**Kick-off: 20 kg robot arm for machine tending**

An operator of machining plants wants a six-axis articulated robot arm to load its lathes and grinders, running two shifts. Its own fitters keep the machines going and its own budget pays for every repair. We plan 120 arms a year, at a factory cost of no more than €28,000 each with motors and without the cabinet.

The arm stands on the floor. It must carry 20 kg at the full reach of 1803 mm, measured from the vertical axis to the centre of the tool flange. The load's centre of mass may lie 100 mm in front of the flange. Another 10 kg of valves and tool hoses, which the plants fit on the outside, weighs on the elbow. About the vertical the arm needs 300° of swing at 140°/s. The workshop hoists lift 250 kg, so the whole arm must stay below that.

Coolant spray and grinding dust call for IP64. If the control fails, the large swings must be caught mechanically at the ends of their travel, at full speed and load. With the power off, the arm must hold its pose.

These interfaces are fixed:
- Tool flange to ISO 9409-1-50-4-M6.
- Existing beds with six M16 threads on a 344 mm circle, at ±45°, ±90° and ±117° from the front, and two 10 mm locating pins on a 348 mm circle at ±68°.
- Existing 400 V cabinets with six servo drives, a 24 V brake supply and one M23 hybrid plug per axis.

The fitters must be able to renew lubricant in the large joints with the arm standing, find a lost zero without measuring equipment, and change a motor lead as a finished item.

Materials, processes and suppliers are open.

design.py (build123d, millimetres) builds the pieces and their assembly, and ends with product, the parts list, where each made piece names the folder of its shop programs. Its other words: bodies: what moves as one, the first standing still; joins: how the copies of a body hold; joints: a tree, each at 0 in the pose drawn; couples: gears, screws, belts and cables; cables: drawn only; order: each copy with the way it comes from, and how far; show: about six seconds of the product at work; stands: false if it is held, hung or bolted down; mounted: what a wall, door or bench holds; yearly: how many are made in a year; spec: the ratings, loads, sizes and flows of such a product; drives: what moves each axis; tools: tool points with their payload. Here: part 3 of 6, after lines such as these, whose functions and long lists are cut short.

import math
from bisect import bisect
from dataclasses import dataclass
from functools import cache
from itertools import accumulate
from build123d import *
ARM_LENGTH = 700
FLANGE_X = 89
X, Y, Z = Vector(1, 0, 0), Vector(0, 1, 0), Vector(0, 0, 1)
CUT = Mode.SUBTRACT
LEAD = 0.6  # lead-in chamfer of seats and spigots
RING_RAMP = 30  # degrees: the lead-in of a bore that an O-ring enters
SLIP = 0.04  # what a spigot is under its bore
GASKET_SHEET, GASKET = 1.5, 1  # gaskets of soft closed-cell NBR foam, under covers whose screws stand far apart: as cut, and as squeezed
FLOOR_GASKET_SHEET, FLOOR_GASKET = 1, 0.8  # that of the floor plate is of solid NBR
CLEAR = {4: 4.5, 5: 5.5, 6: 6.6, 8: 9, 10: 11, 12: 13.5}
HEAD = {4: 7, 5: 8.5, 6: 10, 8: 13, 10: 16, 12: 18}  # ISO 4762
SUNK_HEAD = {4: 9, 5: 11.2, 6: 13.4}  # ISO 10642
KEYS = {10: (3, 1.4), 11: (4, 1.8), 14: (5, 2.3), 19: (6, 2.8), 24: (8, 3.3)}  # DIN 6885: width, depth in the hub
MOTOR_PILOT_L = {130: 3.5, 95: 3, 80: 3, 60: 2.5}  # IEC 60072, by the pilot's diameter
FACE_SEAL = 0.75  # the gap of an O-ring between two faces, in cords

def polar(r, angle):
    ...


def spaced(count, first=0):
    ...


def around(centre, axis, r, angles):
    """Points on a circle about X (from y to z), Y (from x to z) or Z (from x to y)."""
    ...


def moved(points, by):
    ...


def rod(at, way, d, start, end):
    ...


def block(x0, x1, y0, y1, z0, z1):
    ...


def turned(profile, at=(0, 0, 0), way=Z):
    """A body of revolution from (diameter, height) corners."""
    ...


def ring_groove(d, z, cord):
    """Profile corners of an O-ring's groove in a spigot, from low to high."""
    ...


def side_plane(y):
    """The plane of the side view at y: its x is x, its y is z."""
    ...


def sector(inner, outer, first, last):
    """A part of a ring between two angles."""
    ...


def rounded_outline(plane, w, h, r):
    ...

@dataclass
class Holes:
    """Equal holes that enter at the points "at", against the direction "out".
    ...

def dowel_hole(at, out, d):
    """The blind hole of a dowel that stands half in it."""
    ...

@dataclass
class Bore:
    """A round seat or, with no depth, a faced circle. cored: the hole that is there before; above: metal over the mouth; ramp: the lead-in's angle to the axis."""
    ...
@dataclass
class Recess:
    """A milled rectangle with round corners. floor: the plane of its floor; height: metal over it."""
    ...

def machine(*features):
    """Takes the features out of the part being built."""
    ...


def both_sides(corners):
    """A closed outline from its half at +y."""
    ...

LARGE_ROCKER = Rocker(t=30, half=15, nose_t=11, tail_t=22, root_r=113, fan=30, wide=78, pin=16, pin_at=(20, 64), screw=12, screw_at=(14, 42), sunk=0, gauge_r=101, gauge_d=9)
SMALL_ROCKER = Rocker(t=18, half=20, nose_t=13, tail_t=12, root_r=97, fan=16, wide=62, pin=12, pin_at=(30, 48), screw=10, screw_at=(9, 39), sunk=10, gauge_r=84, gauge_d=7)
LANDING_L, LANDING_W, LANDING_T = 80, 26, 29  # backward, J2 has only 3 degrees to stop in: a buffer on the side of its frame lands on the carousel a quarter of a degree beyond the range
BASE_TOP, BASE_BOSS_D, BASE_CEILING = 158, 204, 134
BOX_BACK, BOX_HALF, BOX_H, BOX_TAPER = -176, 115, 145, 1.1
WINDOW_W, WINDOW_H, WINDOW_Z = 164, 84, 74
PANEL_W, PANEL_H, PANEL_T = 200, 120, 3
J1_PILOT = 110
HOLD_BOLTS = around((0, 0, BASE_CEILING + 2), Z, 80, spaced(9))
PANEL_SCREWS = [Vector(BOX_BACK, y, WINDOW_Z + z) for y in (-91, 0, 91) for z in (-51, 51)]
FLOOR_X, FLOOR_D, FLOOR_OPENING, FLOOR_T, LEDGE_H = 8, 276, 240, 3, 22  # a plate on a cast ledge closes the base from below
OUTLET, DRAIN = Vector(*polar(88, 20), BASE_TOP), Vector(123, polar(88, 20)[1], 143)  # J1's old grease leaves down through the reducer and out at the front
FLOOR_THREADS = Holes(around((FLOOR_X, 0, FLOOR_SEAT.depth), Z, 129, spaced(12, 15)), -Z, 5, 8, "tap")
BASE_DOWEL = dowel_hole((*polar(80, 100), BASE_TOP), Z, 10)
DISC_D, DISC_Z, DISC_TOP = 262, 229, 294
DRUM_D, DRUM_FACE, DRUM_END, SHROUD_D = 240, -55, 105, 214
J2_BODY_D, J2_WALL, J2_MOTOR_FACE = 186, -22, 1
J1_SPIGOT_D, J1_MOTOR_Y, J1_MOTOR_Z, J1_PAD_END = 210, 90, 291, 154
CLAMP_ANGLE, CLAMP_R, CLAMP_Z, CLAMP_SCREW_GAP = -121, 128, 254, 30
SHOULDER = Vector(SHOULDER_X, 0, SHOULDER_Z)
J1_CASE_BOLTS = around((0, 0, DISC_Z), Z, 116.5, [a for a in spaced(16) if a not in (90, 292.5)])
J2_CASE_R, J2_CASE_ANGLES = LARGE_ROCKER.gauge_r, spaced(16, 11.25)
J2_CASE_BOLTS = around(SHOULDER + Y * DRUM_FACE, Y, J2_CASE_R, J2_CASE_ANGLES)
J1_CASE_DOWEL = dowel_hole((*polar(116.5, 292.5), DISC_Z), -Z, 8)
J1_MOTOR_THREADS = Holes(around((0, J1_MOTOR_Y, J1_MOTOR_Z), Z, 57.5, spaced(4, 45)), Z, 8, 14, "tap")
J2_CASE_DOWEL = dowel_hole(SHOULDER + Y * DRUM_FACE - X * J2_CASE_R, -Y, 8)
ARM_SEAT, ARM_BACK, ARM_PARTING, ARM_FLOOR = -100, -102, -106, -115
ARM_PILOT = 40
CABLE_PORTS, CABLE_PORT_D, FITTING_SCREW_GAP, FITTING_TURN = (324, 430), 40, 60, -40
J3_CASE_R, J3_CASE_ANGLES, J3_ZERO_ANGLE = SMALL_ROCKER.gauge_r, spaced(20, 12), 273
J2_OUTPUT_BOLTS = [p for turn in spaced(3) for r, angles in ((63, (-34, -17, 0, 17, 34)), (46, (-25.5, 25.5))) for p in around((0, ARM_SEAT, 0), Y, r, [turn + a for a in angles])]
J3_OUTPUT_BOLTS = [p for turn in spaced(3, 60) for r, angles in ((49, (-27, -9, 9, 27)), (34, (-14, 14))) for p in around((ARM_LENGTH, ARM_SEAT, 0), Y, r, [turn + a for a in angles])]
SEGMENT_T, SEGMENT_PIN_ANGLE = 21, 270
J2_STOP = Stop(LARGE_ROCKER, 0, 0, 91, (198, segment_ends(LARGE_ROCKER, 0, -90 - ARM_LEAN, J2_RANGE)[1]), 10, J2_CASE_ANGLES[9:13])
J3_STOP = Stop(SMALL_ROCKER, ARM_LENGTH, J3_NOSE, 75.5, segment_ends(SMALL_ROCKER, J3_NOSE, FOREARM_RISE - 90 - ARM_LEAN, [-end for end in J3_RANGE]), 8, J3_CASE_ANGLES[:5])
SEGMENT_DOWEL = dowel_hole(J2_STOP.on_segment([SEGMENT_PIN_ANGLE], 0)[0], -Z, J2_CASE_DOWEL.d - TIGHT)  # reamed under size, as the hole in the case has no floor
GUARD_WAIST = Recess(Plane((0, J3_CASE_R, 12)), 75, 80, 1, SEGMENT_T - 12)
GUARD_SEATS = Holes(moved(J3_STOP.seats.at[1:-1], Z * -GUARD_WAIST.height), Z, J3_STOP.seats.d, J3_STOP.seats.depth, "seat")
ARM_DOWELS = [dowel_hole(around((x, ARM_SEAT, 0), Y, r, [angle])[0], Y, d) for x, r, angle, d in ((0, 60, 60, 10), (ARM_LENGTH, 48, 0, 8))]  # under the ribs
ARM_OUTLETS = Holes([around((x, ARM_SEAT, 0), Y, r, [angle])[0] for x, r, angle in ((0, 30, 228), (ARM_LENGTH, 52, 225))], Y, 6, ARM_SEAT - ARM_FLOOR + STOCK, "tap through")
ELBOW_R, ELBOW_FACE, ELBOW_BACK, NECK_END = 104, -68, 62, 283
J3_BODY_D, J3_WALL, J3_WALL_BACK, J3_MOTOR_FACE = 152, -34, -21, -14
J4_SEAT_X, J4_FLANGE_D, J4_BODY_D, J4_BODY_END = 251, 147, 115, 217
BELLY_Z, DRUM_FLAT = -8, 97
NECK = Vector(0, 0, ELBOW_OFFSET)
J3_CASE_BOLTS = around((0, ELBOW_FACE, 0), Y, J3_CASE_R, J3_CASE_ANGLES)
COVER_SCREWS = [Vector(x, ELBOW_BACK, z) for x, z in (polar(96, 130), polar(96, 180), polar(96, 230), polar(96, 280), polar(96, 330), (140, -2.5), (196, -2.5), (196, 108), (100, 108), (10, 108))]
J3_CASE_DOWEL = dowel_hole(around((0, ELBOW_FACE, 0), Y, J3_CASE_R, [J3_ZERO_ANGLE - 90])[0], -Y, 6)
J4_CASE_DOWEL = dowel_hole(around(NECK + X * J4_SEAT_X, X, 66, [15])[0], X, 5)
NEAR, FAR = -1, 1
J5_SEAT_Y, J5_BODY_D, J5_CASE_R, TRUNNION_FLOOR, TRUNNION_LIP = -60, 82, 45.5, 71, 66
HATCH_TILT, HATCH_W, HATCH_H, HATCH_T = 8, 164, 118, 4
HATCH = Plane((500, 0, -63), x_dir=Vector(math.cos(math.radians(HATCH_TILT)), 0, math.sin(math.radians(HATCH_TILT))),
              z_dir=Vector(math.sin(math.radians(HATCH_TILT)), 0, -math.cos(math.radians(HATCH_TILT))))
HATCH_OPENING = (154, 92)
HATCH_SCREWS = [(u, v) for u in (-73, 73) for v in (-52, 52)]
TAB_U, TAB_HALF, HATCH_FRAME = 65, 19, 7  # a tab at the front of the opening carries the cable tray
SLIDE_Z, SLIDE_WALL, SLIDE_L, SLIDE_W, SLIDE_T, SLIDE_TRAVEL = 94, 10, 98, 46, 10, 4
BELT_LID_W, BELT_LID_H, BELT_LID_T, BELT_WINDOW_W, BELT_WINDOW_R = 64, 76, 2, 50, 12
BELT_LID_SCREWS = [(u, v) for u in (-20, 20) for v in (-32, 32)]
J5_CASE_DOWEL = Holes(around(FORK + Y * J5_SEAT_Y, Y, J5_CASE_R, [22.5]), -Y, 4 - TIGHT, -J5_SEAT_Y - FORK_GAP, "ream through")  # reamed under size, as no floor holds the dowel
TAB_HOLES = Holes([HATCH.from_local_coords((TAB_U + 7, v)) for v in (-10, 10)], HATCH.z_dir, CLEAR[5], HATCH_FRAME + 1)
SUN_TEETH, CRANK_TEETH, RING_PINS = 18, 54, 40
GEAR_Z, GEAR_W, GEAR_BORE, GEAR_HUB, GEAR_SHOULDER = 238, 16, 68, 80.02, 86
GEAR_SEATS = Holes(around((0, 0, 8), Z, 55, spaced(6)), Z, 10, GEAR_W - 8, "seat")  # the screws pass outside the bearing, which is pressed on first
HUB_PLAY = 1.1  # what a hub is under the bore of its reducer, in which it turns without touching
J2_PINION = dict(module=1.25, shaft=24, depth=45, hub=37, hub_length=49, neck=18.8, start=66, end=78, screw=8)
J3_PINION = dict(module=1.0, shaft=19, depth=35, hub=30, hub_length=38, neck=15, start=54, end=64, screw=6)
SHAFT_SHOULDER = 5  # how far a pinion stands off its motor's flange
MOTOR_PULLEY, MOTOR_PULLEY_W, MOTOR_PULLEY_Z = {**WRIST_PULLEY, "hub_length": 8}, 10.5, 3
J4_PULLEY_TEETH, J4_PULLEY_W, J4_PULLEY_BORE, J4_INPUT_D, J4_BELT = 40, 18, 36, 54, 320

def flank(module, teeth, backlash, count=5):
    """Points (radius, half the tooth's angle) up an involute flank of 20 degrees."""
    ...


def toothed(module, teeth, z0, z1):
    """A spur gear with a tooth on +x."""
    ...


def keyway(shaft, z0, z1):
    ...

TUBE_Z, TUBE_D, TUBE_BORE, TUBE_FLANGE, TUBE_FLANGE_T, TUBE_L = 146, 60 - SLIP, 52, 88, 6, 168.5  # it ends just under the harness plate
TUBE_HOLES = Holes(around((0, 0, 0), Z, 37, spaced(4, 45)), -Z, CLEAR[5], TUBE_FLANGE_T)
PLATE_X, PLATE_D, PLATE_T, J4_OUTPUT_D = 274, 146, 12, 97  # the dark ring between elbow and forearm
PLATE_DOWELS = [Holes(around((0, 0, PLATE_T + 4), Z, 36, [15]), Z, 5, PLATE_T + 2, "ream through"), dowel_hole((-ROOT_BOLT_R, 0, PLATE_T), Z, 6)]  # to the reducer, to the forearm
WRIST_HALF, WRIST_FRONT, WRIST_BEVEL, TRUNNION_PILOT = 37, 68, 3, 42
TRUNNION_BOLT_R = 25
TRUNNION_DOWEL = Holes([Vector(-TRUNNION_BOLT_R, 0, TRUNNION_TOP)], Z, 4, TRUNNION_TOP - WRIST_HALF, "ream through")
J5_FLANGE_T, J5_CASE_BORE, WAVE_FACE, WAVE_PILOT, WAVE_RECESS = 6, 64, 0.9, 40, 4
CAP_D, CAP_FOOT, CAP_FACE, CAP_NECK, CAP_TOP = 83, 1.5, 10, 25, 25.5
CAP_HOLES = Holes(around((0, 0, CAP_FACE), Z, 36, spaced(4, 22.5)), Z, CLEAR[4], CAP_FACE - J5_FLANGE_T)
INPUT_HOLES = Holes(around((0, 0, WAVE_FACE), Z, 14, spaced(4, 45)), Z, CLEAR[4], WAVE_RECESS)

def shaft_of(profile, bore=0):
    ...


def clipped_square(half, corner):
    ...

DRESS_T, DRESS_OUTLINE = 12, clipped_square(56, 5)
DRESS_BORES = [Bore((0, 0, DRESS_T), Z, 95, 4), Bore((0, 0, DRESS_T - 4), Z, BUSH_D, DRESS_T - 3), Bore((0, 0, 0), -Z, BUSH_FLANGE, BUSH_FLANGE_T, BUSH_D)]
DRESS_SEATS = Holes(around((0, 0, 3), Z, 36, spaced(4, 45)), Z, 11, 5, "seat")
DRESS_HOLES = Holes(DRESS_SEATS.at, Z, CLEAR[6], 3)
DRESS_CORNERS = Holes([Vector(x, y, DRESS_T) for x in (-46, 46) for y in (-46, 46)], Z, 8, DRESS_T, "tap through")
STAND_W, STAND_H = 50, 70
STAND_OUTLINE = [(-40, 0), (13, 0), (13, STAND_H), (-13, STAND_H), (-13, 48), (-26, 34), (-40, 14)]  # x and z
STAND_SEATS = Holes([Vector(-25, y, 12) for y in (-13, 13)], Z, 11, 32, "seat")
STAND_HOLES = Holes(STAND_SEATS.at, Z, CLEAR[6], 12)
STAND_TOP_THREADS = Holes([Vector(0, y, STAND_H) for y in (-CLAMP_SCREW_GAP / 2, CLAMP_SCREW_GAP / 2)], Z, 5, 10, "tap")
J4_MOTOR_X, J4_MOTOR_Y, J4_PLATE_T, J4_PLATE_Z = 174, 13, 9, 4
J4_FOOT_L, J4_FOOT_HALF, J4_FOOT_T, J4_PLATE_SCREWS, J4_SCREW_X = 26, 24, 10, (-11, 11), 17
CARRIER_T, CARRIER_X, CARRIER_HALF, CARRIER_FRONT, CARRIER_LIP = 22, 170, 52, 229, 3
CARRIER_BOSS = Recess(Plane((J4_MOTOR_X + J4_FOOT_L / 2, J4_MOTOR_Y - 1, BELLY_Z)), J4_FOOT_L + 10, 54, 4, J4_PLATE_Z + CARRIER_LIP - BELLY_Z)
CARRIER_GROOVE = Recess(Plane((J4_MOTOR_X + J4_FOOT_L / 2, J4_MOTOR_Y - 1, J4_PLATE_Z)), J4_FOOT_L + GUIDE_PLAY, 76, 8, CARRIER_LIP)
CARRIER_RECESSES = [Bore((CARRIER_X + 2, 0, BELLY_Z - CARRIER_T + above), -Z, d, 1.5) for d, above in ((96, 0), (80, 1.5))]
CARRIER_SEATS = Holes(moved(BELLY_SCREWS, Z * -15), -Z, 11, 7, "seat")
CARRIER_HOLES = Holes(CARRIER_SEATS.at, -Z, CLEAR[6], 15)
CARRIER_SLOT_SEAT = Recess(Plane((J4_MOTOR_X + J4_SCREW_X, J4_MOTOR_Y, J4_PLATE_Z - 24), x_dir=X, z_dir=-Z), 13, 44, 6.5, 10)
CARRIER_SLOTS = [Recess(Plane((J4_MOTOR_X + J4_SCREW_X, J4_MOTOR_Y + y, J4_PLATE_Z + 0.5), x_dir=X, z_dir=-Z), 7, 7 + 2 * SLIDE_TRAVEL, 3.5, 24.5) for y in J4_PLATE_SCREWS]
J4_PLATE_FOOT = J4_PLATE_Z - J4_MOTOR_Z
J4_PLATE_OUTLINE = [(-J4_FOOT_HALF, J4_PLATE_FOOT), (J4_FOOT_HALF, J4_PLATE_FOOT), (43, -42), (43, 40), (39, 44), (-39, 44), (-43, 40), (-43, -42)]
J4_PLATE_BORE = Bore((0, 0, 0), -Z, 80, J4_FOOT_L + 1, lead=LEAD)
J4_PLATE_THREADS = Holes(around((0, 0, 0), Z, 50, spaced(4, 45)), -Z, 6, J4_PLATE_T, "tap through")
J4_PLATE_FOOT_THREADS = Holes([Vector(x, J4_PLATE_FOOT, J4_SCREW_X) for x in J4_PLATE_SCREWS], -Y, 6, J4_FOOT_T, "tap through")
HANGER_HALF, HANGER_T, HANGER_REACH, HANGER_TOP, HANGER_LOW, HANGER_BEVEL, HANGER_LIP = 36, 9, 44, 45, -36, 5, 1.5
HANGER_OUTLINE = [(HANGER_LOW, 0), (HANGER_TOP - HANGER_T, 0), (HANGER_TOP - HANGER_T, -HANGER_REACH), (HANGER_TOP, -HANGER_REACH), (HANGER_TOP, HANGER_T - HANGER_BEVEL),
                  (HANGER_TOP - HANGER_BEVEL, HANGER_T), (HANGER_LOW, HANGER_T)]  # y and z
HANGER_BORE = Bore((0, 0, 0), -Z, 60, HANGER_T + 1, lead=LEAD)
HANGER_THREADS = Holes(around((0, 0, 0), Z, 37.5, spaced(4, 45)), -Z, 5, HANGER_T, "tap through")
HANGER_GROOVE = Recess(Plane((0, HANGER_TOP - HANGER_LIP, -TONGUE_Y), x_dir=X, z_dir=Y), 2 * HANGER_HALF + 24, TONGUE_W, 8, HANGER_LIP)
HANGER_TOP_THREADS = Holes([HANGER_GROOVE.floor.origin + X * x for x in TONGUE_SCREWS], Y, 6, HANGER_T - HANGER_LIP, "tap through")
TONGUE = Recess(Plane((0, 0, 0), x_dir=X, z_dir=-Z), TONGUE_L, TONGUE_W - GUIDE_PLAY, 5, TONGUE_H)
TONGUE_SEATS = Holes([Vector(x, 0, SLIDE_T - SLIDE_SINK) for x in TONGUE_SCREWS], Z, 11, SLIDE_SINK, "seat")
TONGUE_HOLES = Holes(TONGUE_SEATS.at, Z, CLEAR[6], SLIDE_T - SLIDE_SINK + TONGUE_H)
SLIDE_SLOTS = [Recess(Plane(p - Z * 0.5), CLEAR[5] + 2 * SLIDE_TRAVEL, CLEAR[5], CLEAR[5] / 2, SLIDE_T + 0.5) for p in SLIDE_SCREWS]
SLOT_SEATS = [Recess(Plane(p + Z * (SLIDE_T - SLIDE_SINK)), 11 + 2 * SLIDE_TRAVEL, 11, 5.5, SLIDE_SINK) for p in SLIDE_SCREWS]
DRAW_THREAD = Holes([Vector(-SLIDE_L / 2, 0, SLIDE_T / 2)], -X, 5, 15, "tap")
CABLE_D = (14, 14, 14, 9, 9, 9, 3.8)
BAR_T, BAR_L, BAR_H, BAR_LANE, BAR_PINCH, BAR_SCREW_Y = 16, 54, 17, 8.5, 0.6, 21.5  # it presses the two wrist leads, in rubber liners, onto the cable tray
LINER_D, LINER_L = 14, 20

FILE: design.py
BAR_GROOVES = [Recess(Plane((-BAR_T / 2 - 0.5, side * BAR_LANE, -BAR_PINCH - 1), x_dir=Z, z_dir=X), 2 * LINER_D + 2, LINER_D, LINER_D / 2, BAR_T + 0.5) for side in (-1, 1)]
BAR_THREADS = Holes([Vector(0, side * BAR_SCREW_Y, 0) for side in (-1, 1)], -Z, 5, BAR_H, "tap through")
J5_PILOT, J5_BOLT_R, J6_BODY_D, J6_BOLT = 16, 15.5, 62, 29
WRIST_ROOM = Bore((0, WRIST_HALF, 0), Y, TRUNNION_PILOT, 2 * WRIST_HALF - 8, lead=LEAD)
WRIST_PILOT = Holes([Vector(0, 8 - WRIST_HALF, 0)], Y, J5_PILOT, 8, "ream through")
WRIST_HOLES = Holes(around((0, 8 - WRIST_HALF, 0), Y, J5_BOLT_R, spaced(8, 22.5)), Y, CLEAR[6], 8)
WRIST_SIDE_THREADS = Holes(around((0, WRIST_HALF, 0), Y, TRUNNION_BOLT_R, spaced(6, 30)), Y, 4, 9.5, "tap")
WRIST_BORES = [Bore((WRIST_FRONT, 0, 0), X, J6_BODY_D, 37, lead=LEAD), Bore((WRIST_FRONT - 37, 0, 0), X, 38, 24)]
WRIST_FRONT_THREADS = Holes([Vector(WRIST_FRONT, y, z) for y in (-J6_BOLT, J6_BOLT) for z in (-J6_BOLT, J6_BOLT)], X, 5, 12, "tap")
WRIST_DOWELS = [dowel_hole((-TRUNNION_BOLT_R, side * WRIST_HALF, 0), Y * side, d) for side, d in ((NEAR, 5), (FAR, TRUNNION_DOWEL.d))]
WRIST_PORTS = [Holes([Vector(8, side * 14, side * WRIST_HALF)], Z * side, 6, 19.5, "tap through") for side in (-1, 1)]  # grease for the mitre gears goes in below
WRIST_ZEROS = Holes([Vector(31, -23, -WRIST_HALF), Vector(26, 19, -WRIST_HALF)], -Z, 4, 6, "ream")


def make_dress_plate():
    with BuildPart() as plate:
        with BuildSketch():
            Polygon(*DRESS_OUTLINE, align=None)
        extrude(amount=DRESS_T)
        machine(*DRESS_BORES, DRESS_SEATS, DRESS_HOLES, DRESS_CORNERS)
    return plate.part


def make_clamp_stand():
    with BuildPart() as stand:
        with BuildSketch(side_plane(0)) as outline:
            Polygon(*STAND_OUTLINE, align=None)
            fillet(outline.vertices().sort_by_distance(STAND_OUTLINE[4])[0], 12)
        extrude(amount=STAND_W / 2, both=True)
        machine(STAND_SEATS, STAND_HOLES, STAND_TOP_THREADS)
    return stand.part


def carrier_outline():
    z, front, half = BELLY_Z - CARRIER_T, CARRIER_FRONT, CARRIER_HALF
    corners = [(CARRIER_X, -half, z), (front - 15, -half, z), (front, 14 - half, z), (front, half - 14, z), (front - 15, half, z), (CARRIER_X, half, z)]
    return Wire([*Wire.make_polygon(corners, close=False).edges(), Edge.make_three_point_arc(corners[-1], (CARRIER_X - half, 0, z), corners[0])])


def make_j4_carrier():
    with BuildPart() as carrier:
        extrude(Face(carrier_outline()), amount=CARRIER_T, dir=Z)
        with BuildSketch(CARRIER_BOSS.floor):
            RectangleRounded(CARRIER_BOSS.w, CARRIER_BOSS.h, CARRIER_BOSS.r)
        extrude(amount=CARRIER_BOSS.height)
        machine(CARRIER_GROOVE, *CARRIER_RECESSES, CARRIER_SEATS, CARRIER_HOLES, CARRIER_SLOT_SEAT, *CARRIER_SLOTS)
    return carrier.part


def make_j4_motor_plate():
    with BuildPart() as plate:
        with BuildSketch():
            Polygon(*J4_PLATE_OUTLINE, align=None)
        extrude(amount=J4_PLATE_T)
        add(block(-J4_FOOT_HALF, J4_FOOT_HALF, J4_PLATE_FOOT, J4_PLATE_FOOT + J4_FOOT_T, 0, J4_FOOT_L))
        machine(J4_PLATE_BORE, J4_PLATE_THREADS, J4_PLATE_FOOT_THREADS)
    return plate.part


def make_motor_bracket():
    with BuildPart() as bracket:
        with BuildSketch(Plane.YZ):
            Polygon(*HANGER_OUTLINE, align=None)
        extrude(amount=HANGER_HALF, both=True)
        machine(HANGER_BORE, HANGER_THREADS, HANGER_GROOVE, HANGER_TOP_THREADS)
    return bracket.part


def make_motor_slide():
    with BuildPart() as slide:
        with BuildSketch():
            RectangleRounded(SLIDE_L, SLIDE_W, 5)
        extrude(amount=SLIDE_T)
        with BuildSketch(TONGUE.floor):
            RectangleRounded(TONGUE.w, TONGUE.h, TONGUE.r)
        extrude(amount=TONGUE.height)
        machine(TONGUE_SEATS, TONGUE_HOLES, *SLOT_SEATS, *SLIDE_SLOTS, DRAW_THREAD)
    return slide.part


def make_cable_clamp():
    with BuildPart() as bar:
        add(block(-BAR_T / 2, BAR_T / 2, -BAR_L / 2, BAR_L / 2, 0, BAR_H))
        machine(*BAR_GROOVES, BAR_THREADS)
    return bar.part


def stop_dog(rocker):
    with BuildPart() as dog:
        extrude(Face(rocker.dog_outline()), amount=rocker.t, dir=Z)
        machine(*rocker.dog_steps, rocker.dog_eye, rocker.gauge_way)
    return dog.part


def stop_frame(rocker):
    with BuildPart() as frame:
        extrude(Face(rocker.frame_outline()), amount=rocker.t, dir=Z)
        machine(rocker.tail_room, *rocker.frame_holes)
    return frame.part


def stop_buffer(rocker):
    with BuildPart() as buffer:
        extrude(Face(rocker.buffer_outline()), amount=rocker.t, dir=Z)
    return buffer.part


def make_stop_dog():
    return stop_dog(LARGE_ROCKER)


def make_stop_frame():
    return stop_frame(LARGE_ROCKER)


def make_stop_buffer():
    return stop_buffer(LARGE_ROCKER)


def make_j3_stop_dog():
    return stop_dog(SMALL_ROCKER)


def make_j3_stop_frame():
    return stop_frame(SMALL_ROCKER)


def make_j3_stop_buffer():
    return stop_buffer(SMALL_ROCKER)


def make_landing_buffer():
    with BuildPart() as buffer:
        Box(LANDING_L, LANDING_T, LANDING_W, align=(Align.MAX, Align.MIN, Align.MIN))
    return buffer.part


def segment_outline(stop):
    return sector(*stop.radii, *(angle + 90 - stop.middle for angle in stop.angles))


def stop_segment(stop, *features):
    with BuildPart() as segment:
        extrude(segment_outline(stop), amount=SEGMENT_T, dir=Z)
        machine(stop.seats, stop.holes, *features)
    return segment.part


def make_j2_segment():
    return stop_segment(J2_STOP, SEGMENT_DOWEL)


def make_guard_segment():
    return stop_segment(J3_STOP, GUARD_WAIST, GUARD_SEATS)


def wrist_outline(y):
    corners = [(0, y, -WRIST_HALF), (WRIST_FRONT, y, -WRIST_HALF), (WRIST_FRONT, y, WRIST_HALF), (0, y, WRIST_HALF)]
    return Wire([*Wire.make_polygon(corners, close=False).edges(), Edge.make_three_point_arc(corners[-1], (-WRIST_HALF, y, 0), corners[0])])


def make_wrist_housing():
    with BuildPart() as housing:
        extrude(Face(wrist_outline(-WRIST_HALF)), amount=2 * WRIST_HALF, dir=Y)
        for face in (housing.faces().sort_by(Axis.Y)[k] for k in (0, -1)):
            chamfer([e for e in face.edges() if e.center().X < WRIST_FRONT - 1], WRIST_BEVEL)
        machine(WRIST_ROOM, WRIST_PILOT, WRIST_HOLES, WRIST_SIDE_THREADS, *WRIST_BORES, WRIST_FRONT_THREADS, *WRIST_DOWELS, *WRIST_PORTS, WRIST_ZEROS)
    return housing.part


# ---------------------------------------------------------------- Sheet pieces
PANEL = Plane((BOX_BACK, 0, WINDOW_Z), x_dir=-Y, z_dir=-X)
PANEL_HOLES = [tuple(PANEL.to_local_coords(p))[:2] for p in PANEL_SCREWS]
# The sockets go in from behind, so that a finished lead comes out with its socket when the nut is off. A flat in each hole keeps its socket from turning
SOCKETS, SOCKET_THREAD, EARTH_STUD = [(u, v) for v in (-20, 20) for u in (-54, -10, 34)], 25, (68, 0)
COVER_SOCKETS, COVER_SOCKET_THREAD, SOCKET_FLAT = {4: (29, -70), 5: (-8, -73)}, 20, 0.7  # where the leads of J5 and J6 are parted, in the elbow's cover
RATING_W, RATING_H, RATING_T = 58, 44, 0.5
COVER_SHEET, COVER_GAP, GROMMET_X, GROMMET_Z, GROMMET_HOLE = 4, 2, -72, -11.5, 21  # the elbow's cover; the J4 motor's plug passes the grommet's hole
COLLAR_T, COLLAR_W, COLLAR_SQUEEZE = 10, 10, 1.5  # a foam collar on it closes round the J3 motor
# A conduit's end stands on a plate with two standoffs; the cables that end on that link leave under it
CONDUIT_PLATE_T, CONDUIT_PLATE_R, STANDOFF_R, STANDOFF_LENGTHS, STANDOFF_ANGLE = 5, 37, 45, (120, 60), 140
CONDUIT_THREADS = Holes(around((0, 0, CONDUIT_PLATE_T), Z, FITTING_SCREW_GAP / 2, spaced(2, FITTING_TURN + 90)), Z, 5, CONDUIT_PLATE_T, "tap through")
COVER_SINKS = Holes([Vector(GROMMET_X, side * STANDOFF_R, COVER_SHEET) for side in (-1, 1)], Z, SUNK_HEAD[6], 0, "sink")
ANGLE_T, ANGLE_W, ANGLE_TOP, ANGLE_LOW, ANGLE_LEG, ANGLE_BEND, ANGLE_CORNER = 4, 50, 25, -11, 27, 4, 6
ANGLE_HOLES = Holes([Vector(u, 0, ANGLE_T) for u in (-15, 15)], Z, CLEAR[6], ANGLE_T)
ANGLE_CLAMP_HOLES = Holes([Vector(u, ANGLE_TOP, ANGLE_T - 16) for u in (-CLAMP_SCREW_GAP / 2, CLAMP_SCREW_GAP / 2)], Y, CLEAR[5], ANGLE_T)
HARNESS_T, HARNESS_R, HARNESS_HOLE, HARNESS_EAR, HARNESS_POST, HARNESS_EARTH = 5, 38, 48, 15, 15, (44, 4)  # the plate that closes the J1 tube and holds the harness
HARNESS_SINKS = Holes(around((0, 0, 0), Z, STANDOFF_R, (STANDOFF_ANGLE, STANDOFF_ANGLE + 180)), -Z, SUNK_HEAD[6], 0, "sink")
HARNESS_SCREWS = [(p.X, p.Y) for p in J1_MOTOR_THREADS.at[2:]]
HATCH_SINKS = Holes([Vector(u, v, HATCH_T) for u, v in HATCH_SCREWS], Z, SUNK_HEAD[4], 0, "sink")
# The tray carries the wrist leads' clamp under both motors to the front of the forearm, far from where the elbow grips them. It is clamped outside, then pushed in
TRAY = Plane(HATCH.from_local_coords((TAB_U, 0, -HATCH_FRAME)), x_dir=HATCH.x_dir, z_dir=-HATCH.z_dir)
TRAY_L, TRAY_T, TRAY_BAR = 129, 8, 119
TRAY_THREADS = Holes([TRAY.to_local_coords(p) + Z * HATCH_FRAME for p in TAB_HOLES.at], -Z, 5, TRAY_T, "tap through")
TRAY_SINKS = Holes(moved(BAR_THREADS.at, X * TRAY_BAR), -Z, SUNK_HEAD[5], 0, "sink")


def drilled_sheet(outline, thickness, *cut_outs):
    with BuildPart() as sheet:
        with BuildSketch():
            add(outline)
            for cut_out in cut_outs:
                add(cut_out, mode=CUT)
        extrude(amount=thickness)
    return sheet.part


def discs(points, d):
    return [Face(Wire.make_circle(d / 2, Plane((u, v, 0)))) for u, v in points]


def pad(w, h, r, at=(0, 0)):
    return Face(rounded_outline(Plane((*at, 0)), w, h, r))


def lozenge(r, reach, end_r):
    """A disc drawn out to two round ends on x."""
    lean = math.degrees(math.acos((r - end_r) / reach))
    (a, b), (c, d) = polar(r, lean), polar(end_r, lean)
    with BuildSketch() as outline:
        Circle(r)
        with Locations((-reach, 0), (reach, 0)):
            Circle(end_r)
        Polygon((reach + c, -d), (reach + c, d), (a, b), (-a, b), (-reach - c, d), (-reach - c, -d), (-a, -b), (a, -b), align=None)
    return outline.face()


def flat_points(holes):
    return [(p.X, p.Y) for p in holes.at]


def socket_holes(points, thread):
    with BuildSketch() as cut_out:
        Circle((thread + 0.3) / 2)
        split(bisect_by=Plane.XZ.offset(SOCKET_FLAT - thread / 2))
    return [Pos(at) * cut_out.face() for at in points]


def make_connector_panel():
    return drilled_sheet(pad(PANEL_W, PANEL_H, 6), PANEL_T, discs(PANEL_HOLES, CLEAR[5]), socket_holes(SOCKETS, SOCKET_THREAD), discs([EARTH_STUD], CLEAR[6]))


def floor_sheet(thickness, *cut_outs):
    return drilled_sheet(discs([(0, 0)], FLOOR_D), thickness, discs([(p.X - FLOOR_X, p.Y) for p in FLOOR_THREADS.at], CLEAR[5]), *cut_outs)


def make_floor_plate():
    return floor_sheet(FLOOR_T)


def make_floor_gasket():
    return floor_sheet(FLOOR_GASKET_SHEET, discs([(0, 0)], FLOOR_OPENING))


def make_panel_gasket():
    return drilled_sheet(pad(PANEL_W, PANEL_H, 6), GASKET_SHEET, discs(PANEL_HOLES, CLEAR[5]), pad(WINDOW_W, WINDOW_H, 10))


def make_rating_plate():
    return drilled_sheet(pad(RATING_W, RATING_H, 2), RATING_T)


def elbow_lid(thickness, *cut_outs):
    """Drawn as seen from the near side, so that its x and y are the elbow's x and z."""
    with BuildSketch() as outline:
        Circle(ELBOW_R - 2)
        with Locations((DRUM_FLAT, 0)):
            Rectangle(20, 2 * ELBOW_R, align=(Align.MIN, Align.CENTER), mode=CUT)
        add(pad(202, 123, 6, (102, 53.5)))
    return drilled_sheet(outline.sketch, thickness, discs([(p.X, p.Z) for p in COVER_SCREWS], CLEAR[4]), discs([(GROMMET_X, GROMMET_Z)], GROMMET_HOLE),
                         socket_holes(COVER_SOCKETS.values(), COVER_SOCKET_THREAD), J3_MOTOR.section(COVER_GAP), *cut_outs)


def make_elbow_cover():
    with BuildPart() as cover:
        add(elbow_lid(COVER_SHEET, discs(flat_points(COVER_SINKS), CLEAR[6])))
        machine(COVER_SINKS)
    return cover.part


def make_elbow_gasket():
    return elbow_lid(GASKET_SHEET)


def make_motor_collar():
    return drilled_sheet(J3_MOTOR.section(COLLAR_W - COLLAR_SQUEEZE), COLLAR_T, J3_MOTOR.section(-COLLAR_SQUEEZE))


def conduit_blank():
    return drilled_sheet(lozenge(CONDUIT_PLATE_R, STANDOFF_R, 8), CONDUIT_PLATE_T, discs([(0, 0)], CABLE_PORT_D), discs([(-STANDOFF_R, 0), (STANDOFF_R, 0)], CLEAR[6]))


def make_conduit_plate():
    with BuildPart() as plate:
        add(conduit_blank())
        machine(CONDUIT_THREADS)
    return plate.part


def make_clamp_bracket():
    with BuildPart() as bracket:
        with BuildSketch(Plane.YZ) as section:
            Polygon((ANGLE_LOW, 0), (ANGLE_TOP - ANGLE_T, 0), (ANGLE_TOP - ANGLE_T, ANGLE_T - ANGLE_LEG), (ANGLE_TOP, ANGLE_T - ANGLE_LEG), (ANGLE_TOP, ANGLE_T), (ANGLE_LOW, ANGLE_T), align=None)
            fillet(section.vertices().sort_by_distance((ANGLE_TOP - ANGLE_T, 0, 0))[0], ANGLE_BEND)
            fillet(section.vertices().sort_by_distance((ANGLE_TOP, ANGLE_T, 0))[0], ANGLE_BEND + ANGLE_T)
        extrude(amount=ANGLE_W / 2, both=True)
        fillet(bracket.edges().filter_by(Axis.Z).group_by(Axis.Y)[0], ANGLE_CORNER)
        machine(ANGLE_HOLES, ANGLE_CLAMP_HOLES)
    return bracket.part


def make_harness_plate():
    """Its two ears reach into the corner grooves of the J1 motor, and stand on sleeves round that motor's screws."""
    side, edge = HARNESS_SCREWS[1][0] + HARNESS_EAR / 2, J1_MOTOR_Y - 52
    with BuildSketch() as outline:
        Circle(HARNESS_R)
        Polygon(polar(HARNESS_R, 200), (0, -HARNESS_R), (38, -HARNESS_R - 1), (53, -20), (53, 12), (side, edge), (-side, edge), (-side, 20), align=None)
        with Locations(*((x, y - HARNESS_EAR / 2) for x, y in HARNESS_SCREWS)):
            SlotOverall(2 * HARNESS_EAR, HARNESS_EAR, rotation=90)
    with BuildPart() as plate:
        add(drilled_sheet(outline.sketch, HARNESS_T, discs([(0, 0)], HARNESS_HOLE), discs(HARNESS_SCREWS, CLEAR[8]), discs([HARNESS_EARTH, *flat_points(HARNESS_SINKS)], CLEAR[6])))
        machine(HARNESS_SINKS)
    return plate.part


def make_hatch():
    with BuildPart() as hatch:
        add(drilled_sheet(pad(HATCH_W, HATCH_H, 7), HATCH_T, discs(HATCH_SCREWS, CLEAR[4])))
        machine(HATCH_SINKS)
    return hatch.part


def make_hatch_gasket():
    return drilled_sheet(pad(HATCH_W, HATCH_H, 7), GASKET_SHEET, discs(HATCH_SCREWS, CLEAR[4]), pad(*HATCH_OPENING, 8))


def belt_lid(thickness, *cut_outs):
    return drilled_sheet(pad(BELT_LID_W, BELT_LID_H, 7), thickness, discs(BELT_LID_SCREWS, CLEAR[4]), *cut_outs)


def make_belt_lid():
    return belt_lid(BELT_LID_T)


def make_belt_lid_gasket():
    return belt_lid(GASKET_SHEET, pad(BELT_WINDOW_W, BELT_WINDOW_W, BELT_WINDOW_R))


def tray_blank():
    half = BAR_L / 2 + 2
    with BuildSketch() as outline:
        Polygon(*both_sides([(0, TAB_HALF - 2), (TRAY_L - 50, TAB_HALF - 2), (TRAY_L - 22, half), (TRAY_L, half)])[::-1], align=None)
        fillet(outline.vertices(), 3)
    return drilled_sheet(outline.sketch, TRAY_T)


def make_cable_tray():
    with BuildPart() as tray:
        add(tray_blank())
        machine(TRAY_THREADS, TRAY_SINKS, Holes(TRAY_SINKS.at, -Z, CLEAR[5], TRAY_T))
    return tray.part


# ---------------------------------------------------------------- Bought: servo motors
@dataclass
class Motor:
    """A servo motor with brake and encoder. Its flange lies on z = 0, its shaft points to +z, its socket stands on +x of the rear cap."""
    name: str
    frame: float
    pilot: float
    bolt_r: float
    screw: int
    flange: float
    body: float
    cap_d: float
    length: float
    shaft: int
    shoulder: float
    shaft_end: float
    key_length: float
    end_screw: int
    grams: int
    plug: int
    rearward: bool = False

    @property
    def socket_z(self):
        return -self.length + (0 if self.rearward else 2)

    @property
    def socket(self):
        half = self.plug / 2 + 2.5
        way = -Z if self.rearward else Y
        return Plane(Vector(self.cap_d / 2 + half - 1, 0, self.socket_z + half) + way * half, x_dir=X, z_dir=way)

    def section(self, gap=0):
        """A square with its corners grooved for the flange's screws."""
        corner = self.frame / 2 - self.bolt_r / math.sqrt(2) + HEAD[self.screw] / 2 + 1.5
        half = self.frame / 2 + gap
        quarter = [(half, half - corner), (half - 0.7 * corner, half - corner), (half - corner, half - 0.7 * corner), (half - corner, half)]
        return Face(Wire.make_polygon([Vector(x, y).rotate(Axis.Z, turn) for turn in spaced(4) for x, y in quarter]))

    @property
    def bolts(self):
        return around((0, 0, -self.flange), Z, self.bolt_r, spaced(4, 45))

    @property
    def end_thread(self):
        return Holes([Z * self.shaft_end], Z, self.end_screw, 2.6 * self.end_screw, "tap")

    def stator(self):
        nose, box = MOTOR_PILOT_L[self.pilot], self.plug + 5
        with BuildPart() as stator:
            with BuildSketch():
                Rectangle(self.frame, self.frame)
                Circle(self.bolt_r + self.screw + 1, mode=Mode.INTERSECT)
                with PolarLocations(self.bolt_r, 4, 45):
                    Circle(CLEAR[self.screw] / 2, mode=CUT)
            extrude(amount=-self.flange)
            extrude(self.section(), amount=self.body, dir=-Z)
            add(turned([(0, nose), (self.pilot - 0.6, nose), (self.pilot - SLIP, nose - 0.3), (self.pilot - SLIP, -1), (self.cap_d, -1), (self.cap_d, 2 - self.length), (self.cap_d - 4, -self.length), (0, -self.length)]))
            add(block(self.cap_d / 2 - 6, self.cap_d / 2 + box - 1, -box / 2, box / 2, self.socket_z, self.socket_z + box))
            add(shaft_of(self.core(0.1) + [(self.shaft + 4.1, nose + 1)]), mode=CUT)
            machine(Bore(self.socket.origin, self.socket.z_dir, self.plug, 8))
        return stator.part

    def core(self, gap=0):
        """The rotor inside the case: encoder disc, brake disc and magnets on one shaft."""
        d, rear = self.shaft + 4, -self.length
        steps = [(0.5 * self.cap_d, rear + 8, rear + 11), (0.68 * self.frame, 8 - self.body, 13 - self.body), (0.48 * self.frame, 24 - self.body, -18)]
        return [(d + gap, rear + 5 - gap)] + [p for wide, low, high in steps for p in ((d + gap, low - gap), (wide + 8 * gap, low - gap), (wide + 8 * gap, high + gap), (d + gap, high + gap))]

    def rotor(self):
        with BuildPart() as rotor:
            add(shaft_of(self.core() + [(self.shaft + 4, self.shoulder)] + shaft_end(self.shaft, self.shoulder, self.shaft_end)))
            add(key_on(self.shaft, self.shoulder + 1.5 + self.key_length / 2, self.key_length))
            machine(self.end_thread)
        return rotor.part


def shaft_end(d, z0, z1):
    return [(d - 0.02, z0), (d - 0.02, z1 - 0.4), (d - 0.8, z1)]


def key_on(shaft, z, length):
    w = KEYS[shaft][0]
    return Solid.extrude(Face(rounded_outline(Plane((shaft / 2 - 0.6 * w, 0, z), x_dir=Z, z_dir=X), length, w - 0.02, w / 2)), X * (0.6 * w + KEYS[shaft][1] - 0.2))


def servo(frame, torque, rpm):
    return f"servo motor, frame {frame}, {torque} N m, {rpm} rpm, 400 V, with shaft seal, 24 V brake and absolute encoder"


# Compact servo motors with the flanges and shafts of IEC 60072. Those of J1 to J3 stand free at the rear, and may be longer.
# At their reducers' rated and peak torques, J4 asks 1.6 and 4.6 N m of its motor, and J5 and J6 ask 0.7 and 1.6 N m.
J1_MOTOR = Motor(servo(100, 10, 3000), 100, 95, 57.5, 8, 10, 170, 70, 200, 24, SHAFT_SHOULDER, 50, 40, 8, 8200, 23)
J2_MOTOR = Motor(servo(142, 12.5, 3000), 142, 130, 82.5, 10, 14, 110, 90, 148, 24, SHAFT_SHOULDER, 50, 32, 8, 12500, 23)
J3_MOTOR = Motor(servo(100, 6, 6000), 100, 95, 57.5, 8, 10, 122, 48, 152, 19, SHAFT_SHOULDER, 40, 25, 6, 5700, 23)
J4_MOTOR = Motor(servo(84, 2, 3000), 84, 80, 50, 6, 8, 90, 48, 120, 14, 4, 30, 20, 5, 2900, 15, rearward=True)
WRIST_MOTOR = Motor(servo(70, 1.3, 6000), 70, 60, 37.5, 5, 8, 104, 44, 130, 11, MOTOR_PULLEY_Z, 23, 16, 4, 1700, 15)
PLUG_SIZES = {23: (26, 55), 15: (19, 36)}  # diameter and length, by the thread
SOCKET_L, SOCKET_RING, GLAND_D, GLAND_L, GLAND_SQUEEZE = 44, 26, 14, 10, 0.4
SOCKET_OF = (5, 1, 4, 0, 2, 3)  # the panel socket of each motor's lead
COVER_SOCKET_L, COVER_SOCKET_NOSE, ANGLED_AXIS, ANGLED_TAIL = 30, 10, 10.5, 28


def motor_plug(thread, cable_d):
    d, length = PLUG_SIZES[thread]
    with BuildPart() as plug:
        add(turned([(0, -7), (thread, -7), (thread, 0), (d, 0), (d, 16), (d - 3, 18), (d - 3, length - 12), (d - 1, length - 12), (d - 1, length - 3), (cable_d + 4, length),
                    (cable_d, length), (cable_d, length - 10), (0, length - 10)]))
    return plug.part


def make_angled_plug():
    """Its tail turns on the coupling, and points to +x."""
    thread, cable_d = WRIST_MOTOR.plug, CABLE_D[4]
    d = PLUG_SIZES[thread][0]
    with BuildPart() as plug:
        add(turned([(0, -7), (thread, -7), (thread, 0), (d, 0), (d, d + 1), (d - 2, d + 2), (0, d + 2)]))
        add(rod(Z * ANGLED_AXIS, X, d - 2, 0, ANGLED_TAIL))
        add(rod(Z * ANGLED_AXIS, X, cable_d, ANGLED_TAIL - 10, ANGLED_TAIL), mode=CUT)
    return plug.part


def socket_flat(thread, low, high):
    return block(-thread / 2, thread / 2, thread / 2 - SOCKET_FLAT - 0.15, thread, low, high)


def make_panel_socket():
    """The panel's outer face is z = 0. Its back shell ends in a gland that grips the cable."""
    groove = -PANEL_T - FACE_SEAL * 1.5
    with BuildPart() as socket:
        add(turned([(0, GLAND_L - SOCKET_L), (GLAND_D, GLAND_L - SOCKET_L), (GLAND_D, -SOCKET_L), (18, -SOCKET_L), (18, -18), (22, -18), (22, -PANEL_T - 4), (32, -PANEL_T - 4), (32, -PANEL_T),
                    (SOCKET_RING + 3.6, -PANEL_T), (SOCKET_RING + 3.6, groove), (SOCKET_RING - 0.6, groove), (SOCKET_RING - 0.6, -PANEL_T), (SOCKET_THREAD, -PANEL_T), (SOCKET_THREAD, 7),
                    (23, 7), (23, 20), (19, 20), (19, 6), (0, 6)]))
        add(socket_flat(SOCKET_THREAD, -PANEL_T, 8), mode=CUT)
        with PolarLocations(6, 8):
            add(rod((0, 0, 0), Z, 2, 5, 16))
    return socket.part


def make_cover_socket():
    """The cover's outer face is z = 0, and its flange bears on the cover's gasket."""
    seat, end = -COVER_SHEET - GASKET, -COVER_SOCKET_L
    with BuildPart() as socket:
        add(shaft_of([(17, end), (17, seat - 3), (24, seat - 3), (24, seat), (COVER_SOCKET_THREAD, seat), (COVER_SOCKET_THREAD, COVER_SOCKET_NOSE)]))
        add(socket_flat(COVER_SOCKET_THREAD, seat, COVER_SOCKET_NOSE + 1), mode=CUT)
        machine(Bore((0, 0, COVER_SOCKET_NOSE), Z, WRIST_MOTOR.plug, 8), Bore((0, 0, end), -Z, CABLE_D[4], 10))
    return socket.part


def hex_nut(d, across, high):
    with BuildPart() as nut:
        with BuildSketch():
            RegularPolygon(across / 2, 6, major_radius=False)
            Circle(d / 2, mode=CUT)
        extrude(amount=high)
    return nut.part

# ---------------------------------------------------------------- Bought: reducers
PLAY = 0.1
J1_RING_D, J1_RING_Z = 250.5, 165
J1_RING_GROOVE, CASE_GROOVE = 232.5, -8  # where the O-rings lie
HOLD_THREADS = Holes(moved(HOLD_BOLTS, Z * 22), -Z, 12, 21, "tap")
HOLD_TUBE_THREADS = Holes(moved(TUBE_HOLES.at, Z * (TUBE_Z + TUBE_FLANGE_T)), -Z, 5, 12, "tap")
SLEEVE_THREADS = Holes(moved(GEAR_SEATS.at, Z * (GEAR_Z - 8)), Z, 5, 10, "tap through")


def mate(dowel, plane=Plane.XY):
    """The other half of a dowel's hole, in the coordinates of the part that lies on that plane."""
    return dowel_hole(plane.to_local_coords(dowel.at[0]), plane.to_local_coords(plane.origin - dowel.out), dowel.d)


def o_ring(bore, cord):
    with BuildPart() as ring:
        Torus((bore + cord) / 2, cord / 2)
    return ring.part


def make_j1_case():
    seam = lambda z: [(J1_RING_D, z - 0.4), (J1_RING_D - 1, z), (J1_RING_D, z + 0.4)]
    with BuildPart() as case:
        add(turned([(200, J1_RING_Z), (J1_RING_D - 2, J1_RING_Z), (J1_RING_D, J1_RING_Z + 1), *seam(176), *seam(221), (J1_RING_D, DISC_Z), (J1_SPIGOT_D - SLIP, DISC_Z),
                    *ring_groove(J1_SPIGOT_D, J1_RING_GROOVE, 2), (J1_SPIGOT_D - SLIP, 235.4), (J1_SPIGOT_D - 1.2, 236), (200, 236), (200, 222), (208, 222), (208, 172), (200, 172)]))
        machine(Holes(J1_CASE_BOLTS, Z, CLEAR[10], DISC_Z - J1_RING_Z), mate(J1_CASE_DOWEL))
        for angle, z in ((-106, DISC_Z - 3), (-120, J1_RING_Z)):  # notches for a pry bar
            add(block(J1_RING_D / 2 - 4, J1_RING_D, -10, 10, z, z + 3).rotate(Axis.Z, angle), mode=CUT)
    return case.part


def make_j1_hold_flange():
    low = TUBE_Z + TUBE_FLANGE_T
    with BuildPart() as flange:
        add(turned([(60, low), (J1_PILOT - 1.2, low), (J1_PILOT - SLIP, low + LEAD), (J1_PILOT - SLIP, BASE_TOP), (200 - PLAY, BASE_TOP), (200 - PLAY, 172 + PLAY), (208 - PLAY, 172 + PLAY),
                    (208 - PLAY, 222 - PLAY), (200 - PLAY, 222 - PLAY), (200 - PLAY, 226), (84, 226), (84, 210), (92, 210), (92, 200), (60, 200)]))
        machine(HOLD_THREADS, HOLD_TUBE_THREADS, mate(BASE_DOWEL), Holes([OUTLET], -Z, 8, DISC_Z - BASE_TOP), Bore((0, 0, low), -Z, 60, 3, lead=0.8, ramp=RING_RAMP))
    return flange.part


def make_j1_input():
    with BuildPart() as sleeve:
        add(turned([(63, 200 + PLAY), (92 - PLAY, 200 + PLAY), (92 - PLAY, 210 - PLAY), (84 - PLAY, 210 - PLAY), (84 - PLAY, 228), (122, 228), (122, GEAR_Z),
                    (GEAR_BORE - SLIP, GEAR_Z), (GEAR_BORE - SLIP, GEAR_Z + 4), (63, GEAR_Z + 4)]))
        machine(SLEEVE_THREADS)
    return sleeve.part


@dataclass
class Cycloidal:
    """A two-stage cycloidal reducer. Its case seats on z = 0, its output faces +z."""
    name: str
    body: float
    rear: float
    flange: float
    flange_t: float
    nose: float
    out: float
    bore: float
    case_bolts: list
    output_bolts: list
    screw: int
    pinion: dict
    motor_z: float
    first_crank: float
    pin_holes: Holes
    dowel: Holes
    outlet: Vector

    @property
    def gear_z(self):
        return [self.motor_z + SHAFT_SHOULDER + self.pinion[end] + step for end, step in (("start", 1), ("end", -1))]

    @property
    def cranks(self):
        return [Rot(0, 0, a) * Pos(self.pinion["module"] * (SUN_TEETH + CRANK_TEETH) / 2, 0, 0) * Rot(0, 0, 180 / CRANK_TEETH) for a in spaced(3, self.first_crank)]

    @property
    def threads(self):
        return Holes(self.output_bolts, Z, self.screw, 16.2, "tap through")

    def case(self):
        front = self.out - 3.5
        with BuildPart() as case:
            add(turned([(self.bore - 10, -self.rear), (self.body - 2, -self.rear), (self.body - SLIP, 1 - self.rear), *ring_groove(self.body, CASE_GROOVE, 3), (self.body - SLIP, 0), (self.flange, 0),
                        (self.flange, self.flange_t - 1), (self.flange - 2, self.flange_t), (self.nose, self.flange_t), (self.nose, front), (self.bore - 10, front),
                        (self.bore - 10, front - 6), (self.bore, front - 6), (self.bore, 6 - self.rear), (self.bore - 10, 6 - self.rear)]))
            machine(Holes(self.case_bolts, -Z, CLEAR[self.screw], self.flange_t), self.pin_holes)
        return case.part

    def output(self):
        (low, high), module = self.gear_z, self.pinion["module"]
        wide, slim, front = self.bore - PLAY, self.bore - 10 - PLAY, self.out - 9.5 - PLAY
        hub_end = self.motor_z + SHAFT_SHOULDER + self.pinion["hub_length"] + 1
        with BuildPart() as output:
            add(turned([(self.pinion["hub"] + HUB_PLAY, -self.rear), (slim, -self.rear), (slim, 6 + PLAY - self.rear), (wide, 6 + PLAY - self.rear), (wide, front), (slim, front), (slim, self.out),
                        (ARM_PILOT - SLIP, self.out), (ARM_PILOT - SLIP, self.out + 3.4), (ARM_PILOT - 1.2, self.out + 4), (0, self.out + 4), (0, high + 11),
                        (module * (SUN_TEETH + 4), high + 11), (module * (SUN_TEETH + 4), hub_end), (self.pinion["hub"] + HUB_PLAY, hub_end)]))
            for crank in self.cranks:
                add([rod(crank.position, Z, module * (CRANK_TEETH + 3), low - PLAY, high + PLAY), rod(crank.position, Z, 20 + PLAY, -self.rear - 1, low)], mode=CUT)
            machine(self.threads, self.dowel, Holes([self.outlet], Z, 6, self.out - high))
        return output.part

    def crank(self):
        with BuildPart() as crank:
            add(toothed(self.pinion["module"], CRANK_TEETH, *self.gear_z))
            add(rod((0, 0, 0), Z, 20, 1 - self.rear, self.gear_z[0] + 1))
        return crank.part


def seated(plane, points):
    return [plane.to_local_coords(p) for p in points]


J2_MOUNT, J2_OUT = Plane(SHOULDER + Y * DRUM_FACE, x_dir=X, z_dir=-Y), side_plane(DRUM_FACE)
J3_MOUNT, J3_OUT = side_plane(ELBOW_FACE), Plane((ARM_LENGTH, ELBOW_FACE, 0), x_dir=X, z_dir=-Y)
J1_REDUCER = "cycloidal reducer, hollow, size 120, 35.75 to 1, 1176 N m, tilting moment 3920 N m, bore 60"
J2_REDUCER = Cycloidal("cycloidal reducer, two-stage, size 125, 121 to 1, 1225 N m", J2_BODY_D, 31, 221, 24, 180, DRUM_FACE - ARM_SEAT, 174,
                       seated(J2_MOUNT, J2_CASE_BOLTS), seated(J2_OUT, J2_OUTPUT_BOLTS), 10, J2_PINION, DRUM_FACE - J2_MOTOR_FACE, 60,
                       Holes(around((0, 0, 0), Z, J2_CASE_R, (0, 90, 180, SEGMENT_PIN_ANGLE)), -Z, J2_CASE_DOWEL.d, 24), mate(ARM_DOWELS[0], J2_OUT), J2_OUT.to_local_coords(ARM_OUTLETS.at[0]))
J3_REDUCER = Cycloidal("cycloidal reducer, two-stage, size 60, 121 to 1, 600 N m", J3_BODY_D, 32, 184, 11, 148, ELBOW_FACE - ARM_SEAT, 131,
                       seated(J3_MOUNT, J3_CASE_BOLTS), seated(J3_OUT, J3_OUTPUT_BOLTS), 8, J3_PINION, ELBOW_FACE - J3_MOTOR_FACE, 0,
                       Holes(around((0, 0, 0), Z, J3_CASE_R, (J3_ZERO_ANGLE - 90, J3_ZERO_ANGLE)), -Z, J3_CASE_DOWEL.d, 11), mate(ARM_DOWELS[1], J3_OUT), J3_OUT.to_local_coords(ARM_OUTLETS.at[1]))

J4_REDUCER = "strain wave reducer with sealed input sleeve, 50 to 1, 76 N m, bore 36"
J4_OUT_Z, J4_IN_Z, J4_FLANGE_T = 25, -39.5, 11
J4_OUTPUT_THREADS = Holes(around((0, 0, J4_OUT_Z), Z, 36, spaced(12)), Z, 5, 7.5, "tap")
J4_INPUT_THREADS = Holes(around((0, 0, J4_IN_Z), Z, 22.5, spaced(6)), -Z, 4, 4.5, "tap")
J4_OUTPUT_DOWEL = dowel_hole((*flat_points(PLATE_DOWELS[0])[0], J4_OUT_Z), Z, PLATE_DOWELS[0].d)


def make_j4_case():
    with BuildPart() as case:
        add(turned([(J4_INPUT_D + PLAY, -32.5), (J4_BODY_D - 2, -32.5), (J4_BODY_D - SLIP, -31.5), (J4_BODY_D - SLIP, 0), (J4_FLANGE_D, 0), (J4_FLANGE_D, J4_FLANGE_T), (J4_BODY_D, J4_FLANGE_T), (J4_BODY_D, 21),
                    (J4_OUTPUT_D + PLAY, 21), (J4_OUTPUT_D + PLAY, 14), (105, 14), (105, 4), (84, 4), (84, -24), (J4_INPUT_D + PLAY, -24)]))
        machine(Holes(around((0, 0, 0), Z, 66, spaced(12)), -Z, CLEAR[5], J4_FLANGE_T), mate(J4_CASE_DOWEL, Plane(NECK + X * J4_SEAT_X, x_dir=Y, z_dir=X)))
    return case.part


def make_j4_output():
    with BuildPart() as output:
        add(turned([(44 + PLAY, 4 + PLAY), (105 - PLAY, 4 + PLAY), (105 - PLAY, 14 - PLAY), (J4_OUTPUT_D - SLIP, 14 - PLAY), (J4_OUTPUT_D - SLIP, J4_OUT_Z), (44 + PLAY, J4_OUT_Z)]))
        machine(J4_OUTPUT_THREADS, J4_OUTPUT_DOWEL)
    return output.part


def make_j4_input():
    with BuildPart() as shaft:
        add(shaft_of([(J4_INPUT_D - SLIP, J4_IN_Z), (J4_INPUT_D - SLIP, -24 + PLAY), (83, -24 + PLAY), (83, -10), (60, -10), (60, 4), (44, 4), (44, 24)], 36))
        machine(J4_INPUT_THREADS)
    return shaft.part


J5_REDUCER = "strain wave reducer, flat unit 25, 100 to 1, 47 N m, with crossed roller bearing, sealed for an oil bath"
J5_OUT_Z = -J5_SEAT_Y - WRIST_HALF
J5_OUTPUT_THREADS = Holes(around((0, 0, -J5_OUT_Z), Z, J5_BOLT_R, spaced(8, 22.5)), -Z, 6, 9.5, "tap")
J5_CAP_THREADS = Holes(moved(CAP_HOLES.at, Z * (J5_FLANGE_T - CAP_FACE)), Z, 4, 9.5, "tap")
WAVE_THREADS = Holes(moved(INPUT_HOLES.at, Z * -WAVE_RECESS), Z, 4, 8 + WAVE_FACE - WAVE_RECESS, "tap through")


def make_j5_case():
    with BuildPart() as case:
        add(turned([(J5_CASE_BORE + 2 * LEAD, J5_FLANGE_T), (100, J5_FLANGE_T), (100, 0), (J5_BODY_D - SLIP, 0), (J5_BODY_D - SLIP, -19), (J5_BODY_D - 2, -20), (62, -20), (62, -16), (72, -16), (72, -8),
                    (J5_CASE_BORE, -8), (J5_CASE_BORE, J5_FLANGE_T - LEAD)]))
        machine(Holes(around((0, 0, J5_FLANGE_T), Z, J5_CASE_R, spaced(8)), Z, CLEAR[4], J5_FLANGE_T), Holes(around((0, 0, 0), Z, J5_CASE_R, [22.5]), -Z, round(J5_CASE_DOWEL.d), J5_FLANGE_T), J5_CAP_THREADS)
    return case.part


def make_j5_output():
    with BuildPart() as output:
        add(shaft_of([(J5_PILOT - 1, -J5_OUT_Z - 3), (J5_PILOT - SLIP, -J5_OUT_Z - 2.5), (J5_PILOT - SLIP, -J5_OUT_Z), (62 - PLAY, -J5_OUT_Z), (62 - PLAY, -16 + PLAY), (72 - PLAY, -16 + PLAY), (72 - PLAY, -8 - PLAY)]))
        machine(J5_OUTPUT_THREADS, mate(WRIST_DOWELS[0], side_plane(J5_SEAT_Y)))
    return output.part


def make_j5_input():
    with BuildPart() as wave:
        add(rod((0, 0, 0), Z, J5_CASE_BORE - 1, -8, WAVE_FACE))
        machine(Bore((0, 0, WAVE_FACE), Z, WAVE_PILOT, WAVE_RECESS, lead=0.3), WAVE_THREADS)
    return wave.part


J6_REDUCER = "planetary gearbox, flange type 64, 50 to 1, 30 N m"
J6_FLANGE_T = 11
# ISO 9409-1-50-4-M6
TOOL_D, TOOL_RECESS, TOOL_PIN = 63, Bore((0, 0, FLANGE_X), Z, 31.5, 6, lead=LEAD), Holes([Vector(0, 25, FLANGE_X - 7)], Z, 6, 8, "seat")
TOOL_THREADS = Holes(around((0, 0, FLANGE_X), Z, 25, spaced(4, 45)), Z, 6, 8, "tap")
J6_SEATS = Holes([Vector(u, v, WRIST_FRONT + 5.5) for u in (-J6_BOLT, J6_BOLT) for v in (-J6_BOLT, J6_BOLT)], Z, 10, 6, "seat")


def make_j6_case():
    front = WRIST_FRONT + J6_FLANGE_T
    with BuildPart() as case:
        with BuildSketch(Plane.XY.offset(WRIST_FRONT)):
            Polygon(*clipped_square(WRIST_HALF, 3), align=None)
        extrude(amount=J6_FLANGE_T)
        add(turned([(0, 32), (J6_BODY_D - 2, 32), (J6_BODY_D - SLIP, 33), (J6_BODY_D - SLIP, WRIST_FRONT + 1), (0, WRIST_FRONT + 1)]))
        add(turned([(0, 31), (14 + PLAY, 31), (14 + PLAY, 40), (48, 40), (48, 60), (57, 60), (57, 68), (54, 68), (54, front + 1), (0, front + 1)]), mode=CUT)
        machine(J6_SEATS, Holes(J6_SEATS.at, Z, CLEAR[5], 5.5), dowel_hole((-32, 17, front), Z, 4))  # a gauge from that pin hole to the flange's gives J6's zero
    return case.part


def make_j6_output():
    front = WRIST_FRONT + J6_FLANGE_T + 0.5
    with BuildPart() as flange:
        add(shaft_of([(57 - PLAY, 60 + PLAY), (57 - PLAY, 68 - PLAY), (54 - PLAY, 68 - PLAY), (54 - PLAY, front), (TOOL_D, front), (TOOL_D, FLANGE_X - 1), (TOOL_D - 2, FLANGE_X)]))
        machine(TOOL_RECESS, TOOL_PIN, Holes(TOOL_THREADS.at, Z, 6, 8, "tap through"))
    return flange.part


def make_j6_input():
    with BuildPart() as shaft:
        add(shaft_of([(9.2, 12), (9.98, 12.4), (9.98, MITRE_BACK), (14, MITRE_BACK), (14, 40 + PLAY), (47, 40 + PLAY), (47, 60)]))
        add(key_on(10, 20, 10))
    return shaft.part


# ---------------------------------------------------------------- Bought: gears, belts, bearings, seals, clamps and screws
MITRE_MODULE, MITRE_TEETH, MITRE_BACK = 1.5, 20, 28
MITRE_SET = Holes([Vector(-12, 0, 23)], -X, 4, 7, "tap through")


def make_mitre_gear():
    """The apex of its pitch cone is the origin; a tooth stands on +x."""
    virtual = MITRE_TEETH * math.sqrt(2)
    reach = MITRE_MODULE * virtual / 2
    side = [(math.tan(math.pi / 4 + math.atan((r - reach) / reach)), a * math.sqrt(2)) for r, a in flank(MITRE_MODULE, virtual, 0.16, 4)]
    star = [polar(slope, turn + way * a) for turn in spaced(MITRE_TEETH) for way, points in ((-1, side), (1, side[::-1])) for slope, a in points]
    with BuildPart() as gear:
        add(Solid.make_loft([Wire.make_polygon([(x * z, y * z, z) for x, y in star]) for z in (9, 18)], ruled=True))
        add(turned([(0, 12), (18, 12), (24, 9), (33.2, 13.4), (25.6, 17.2), (0, 17.2)]), mode=Mode.INTERSECT)
        add(rod((0, 0, 0), Z, 24, 15, MITRE_BACK))
        add([rod((0, 0, 0), Z, 10, 0, 30), keyway(10, 0, 30)], mode=CUT)
        machine(MITRE_SET)
    return gear.part
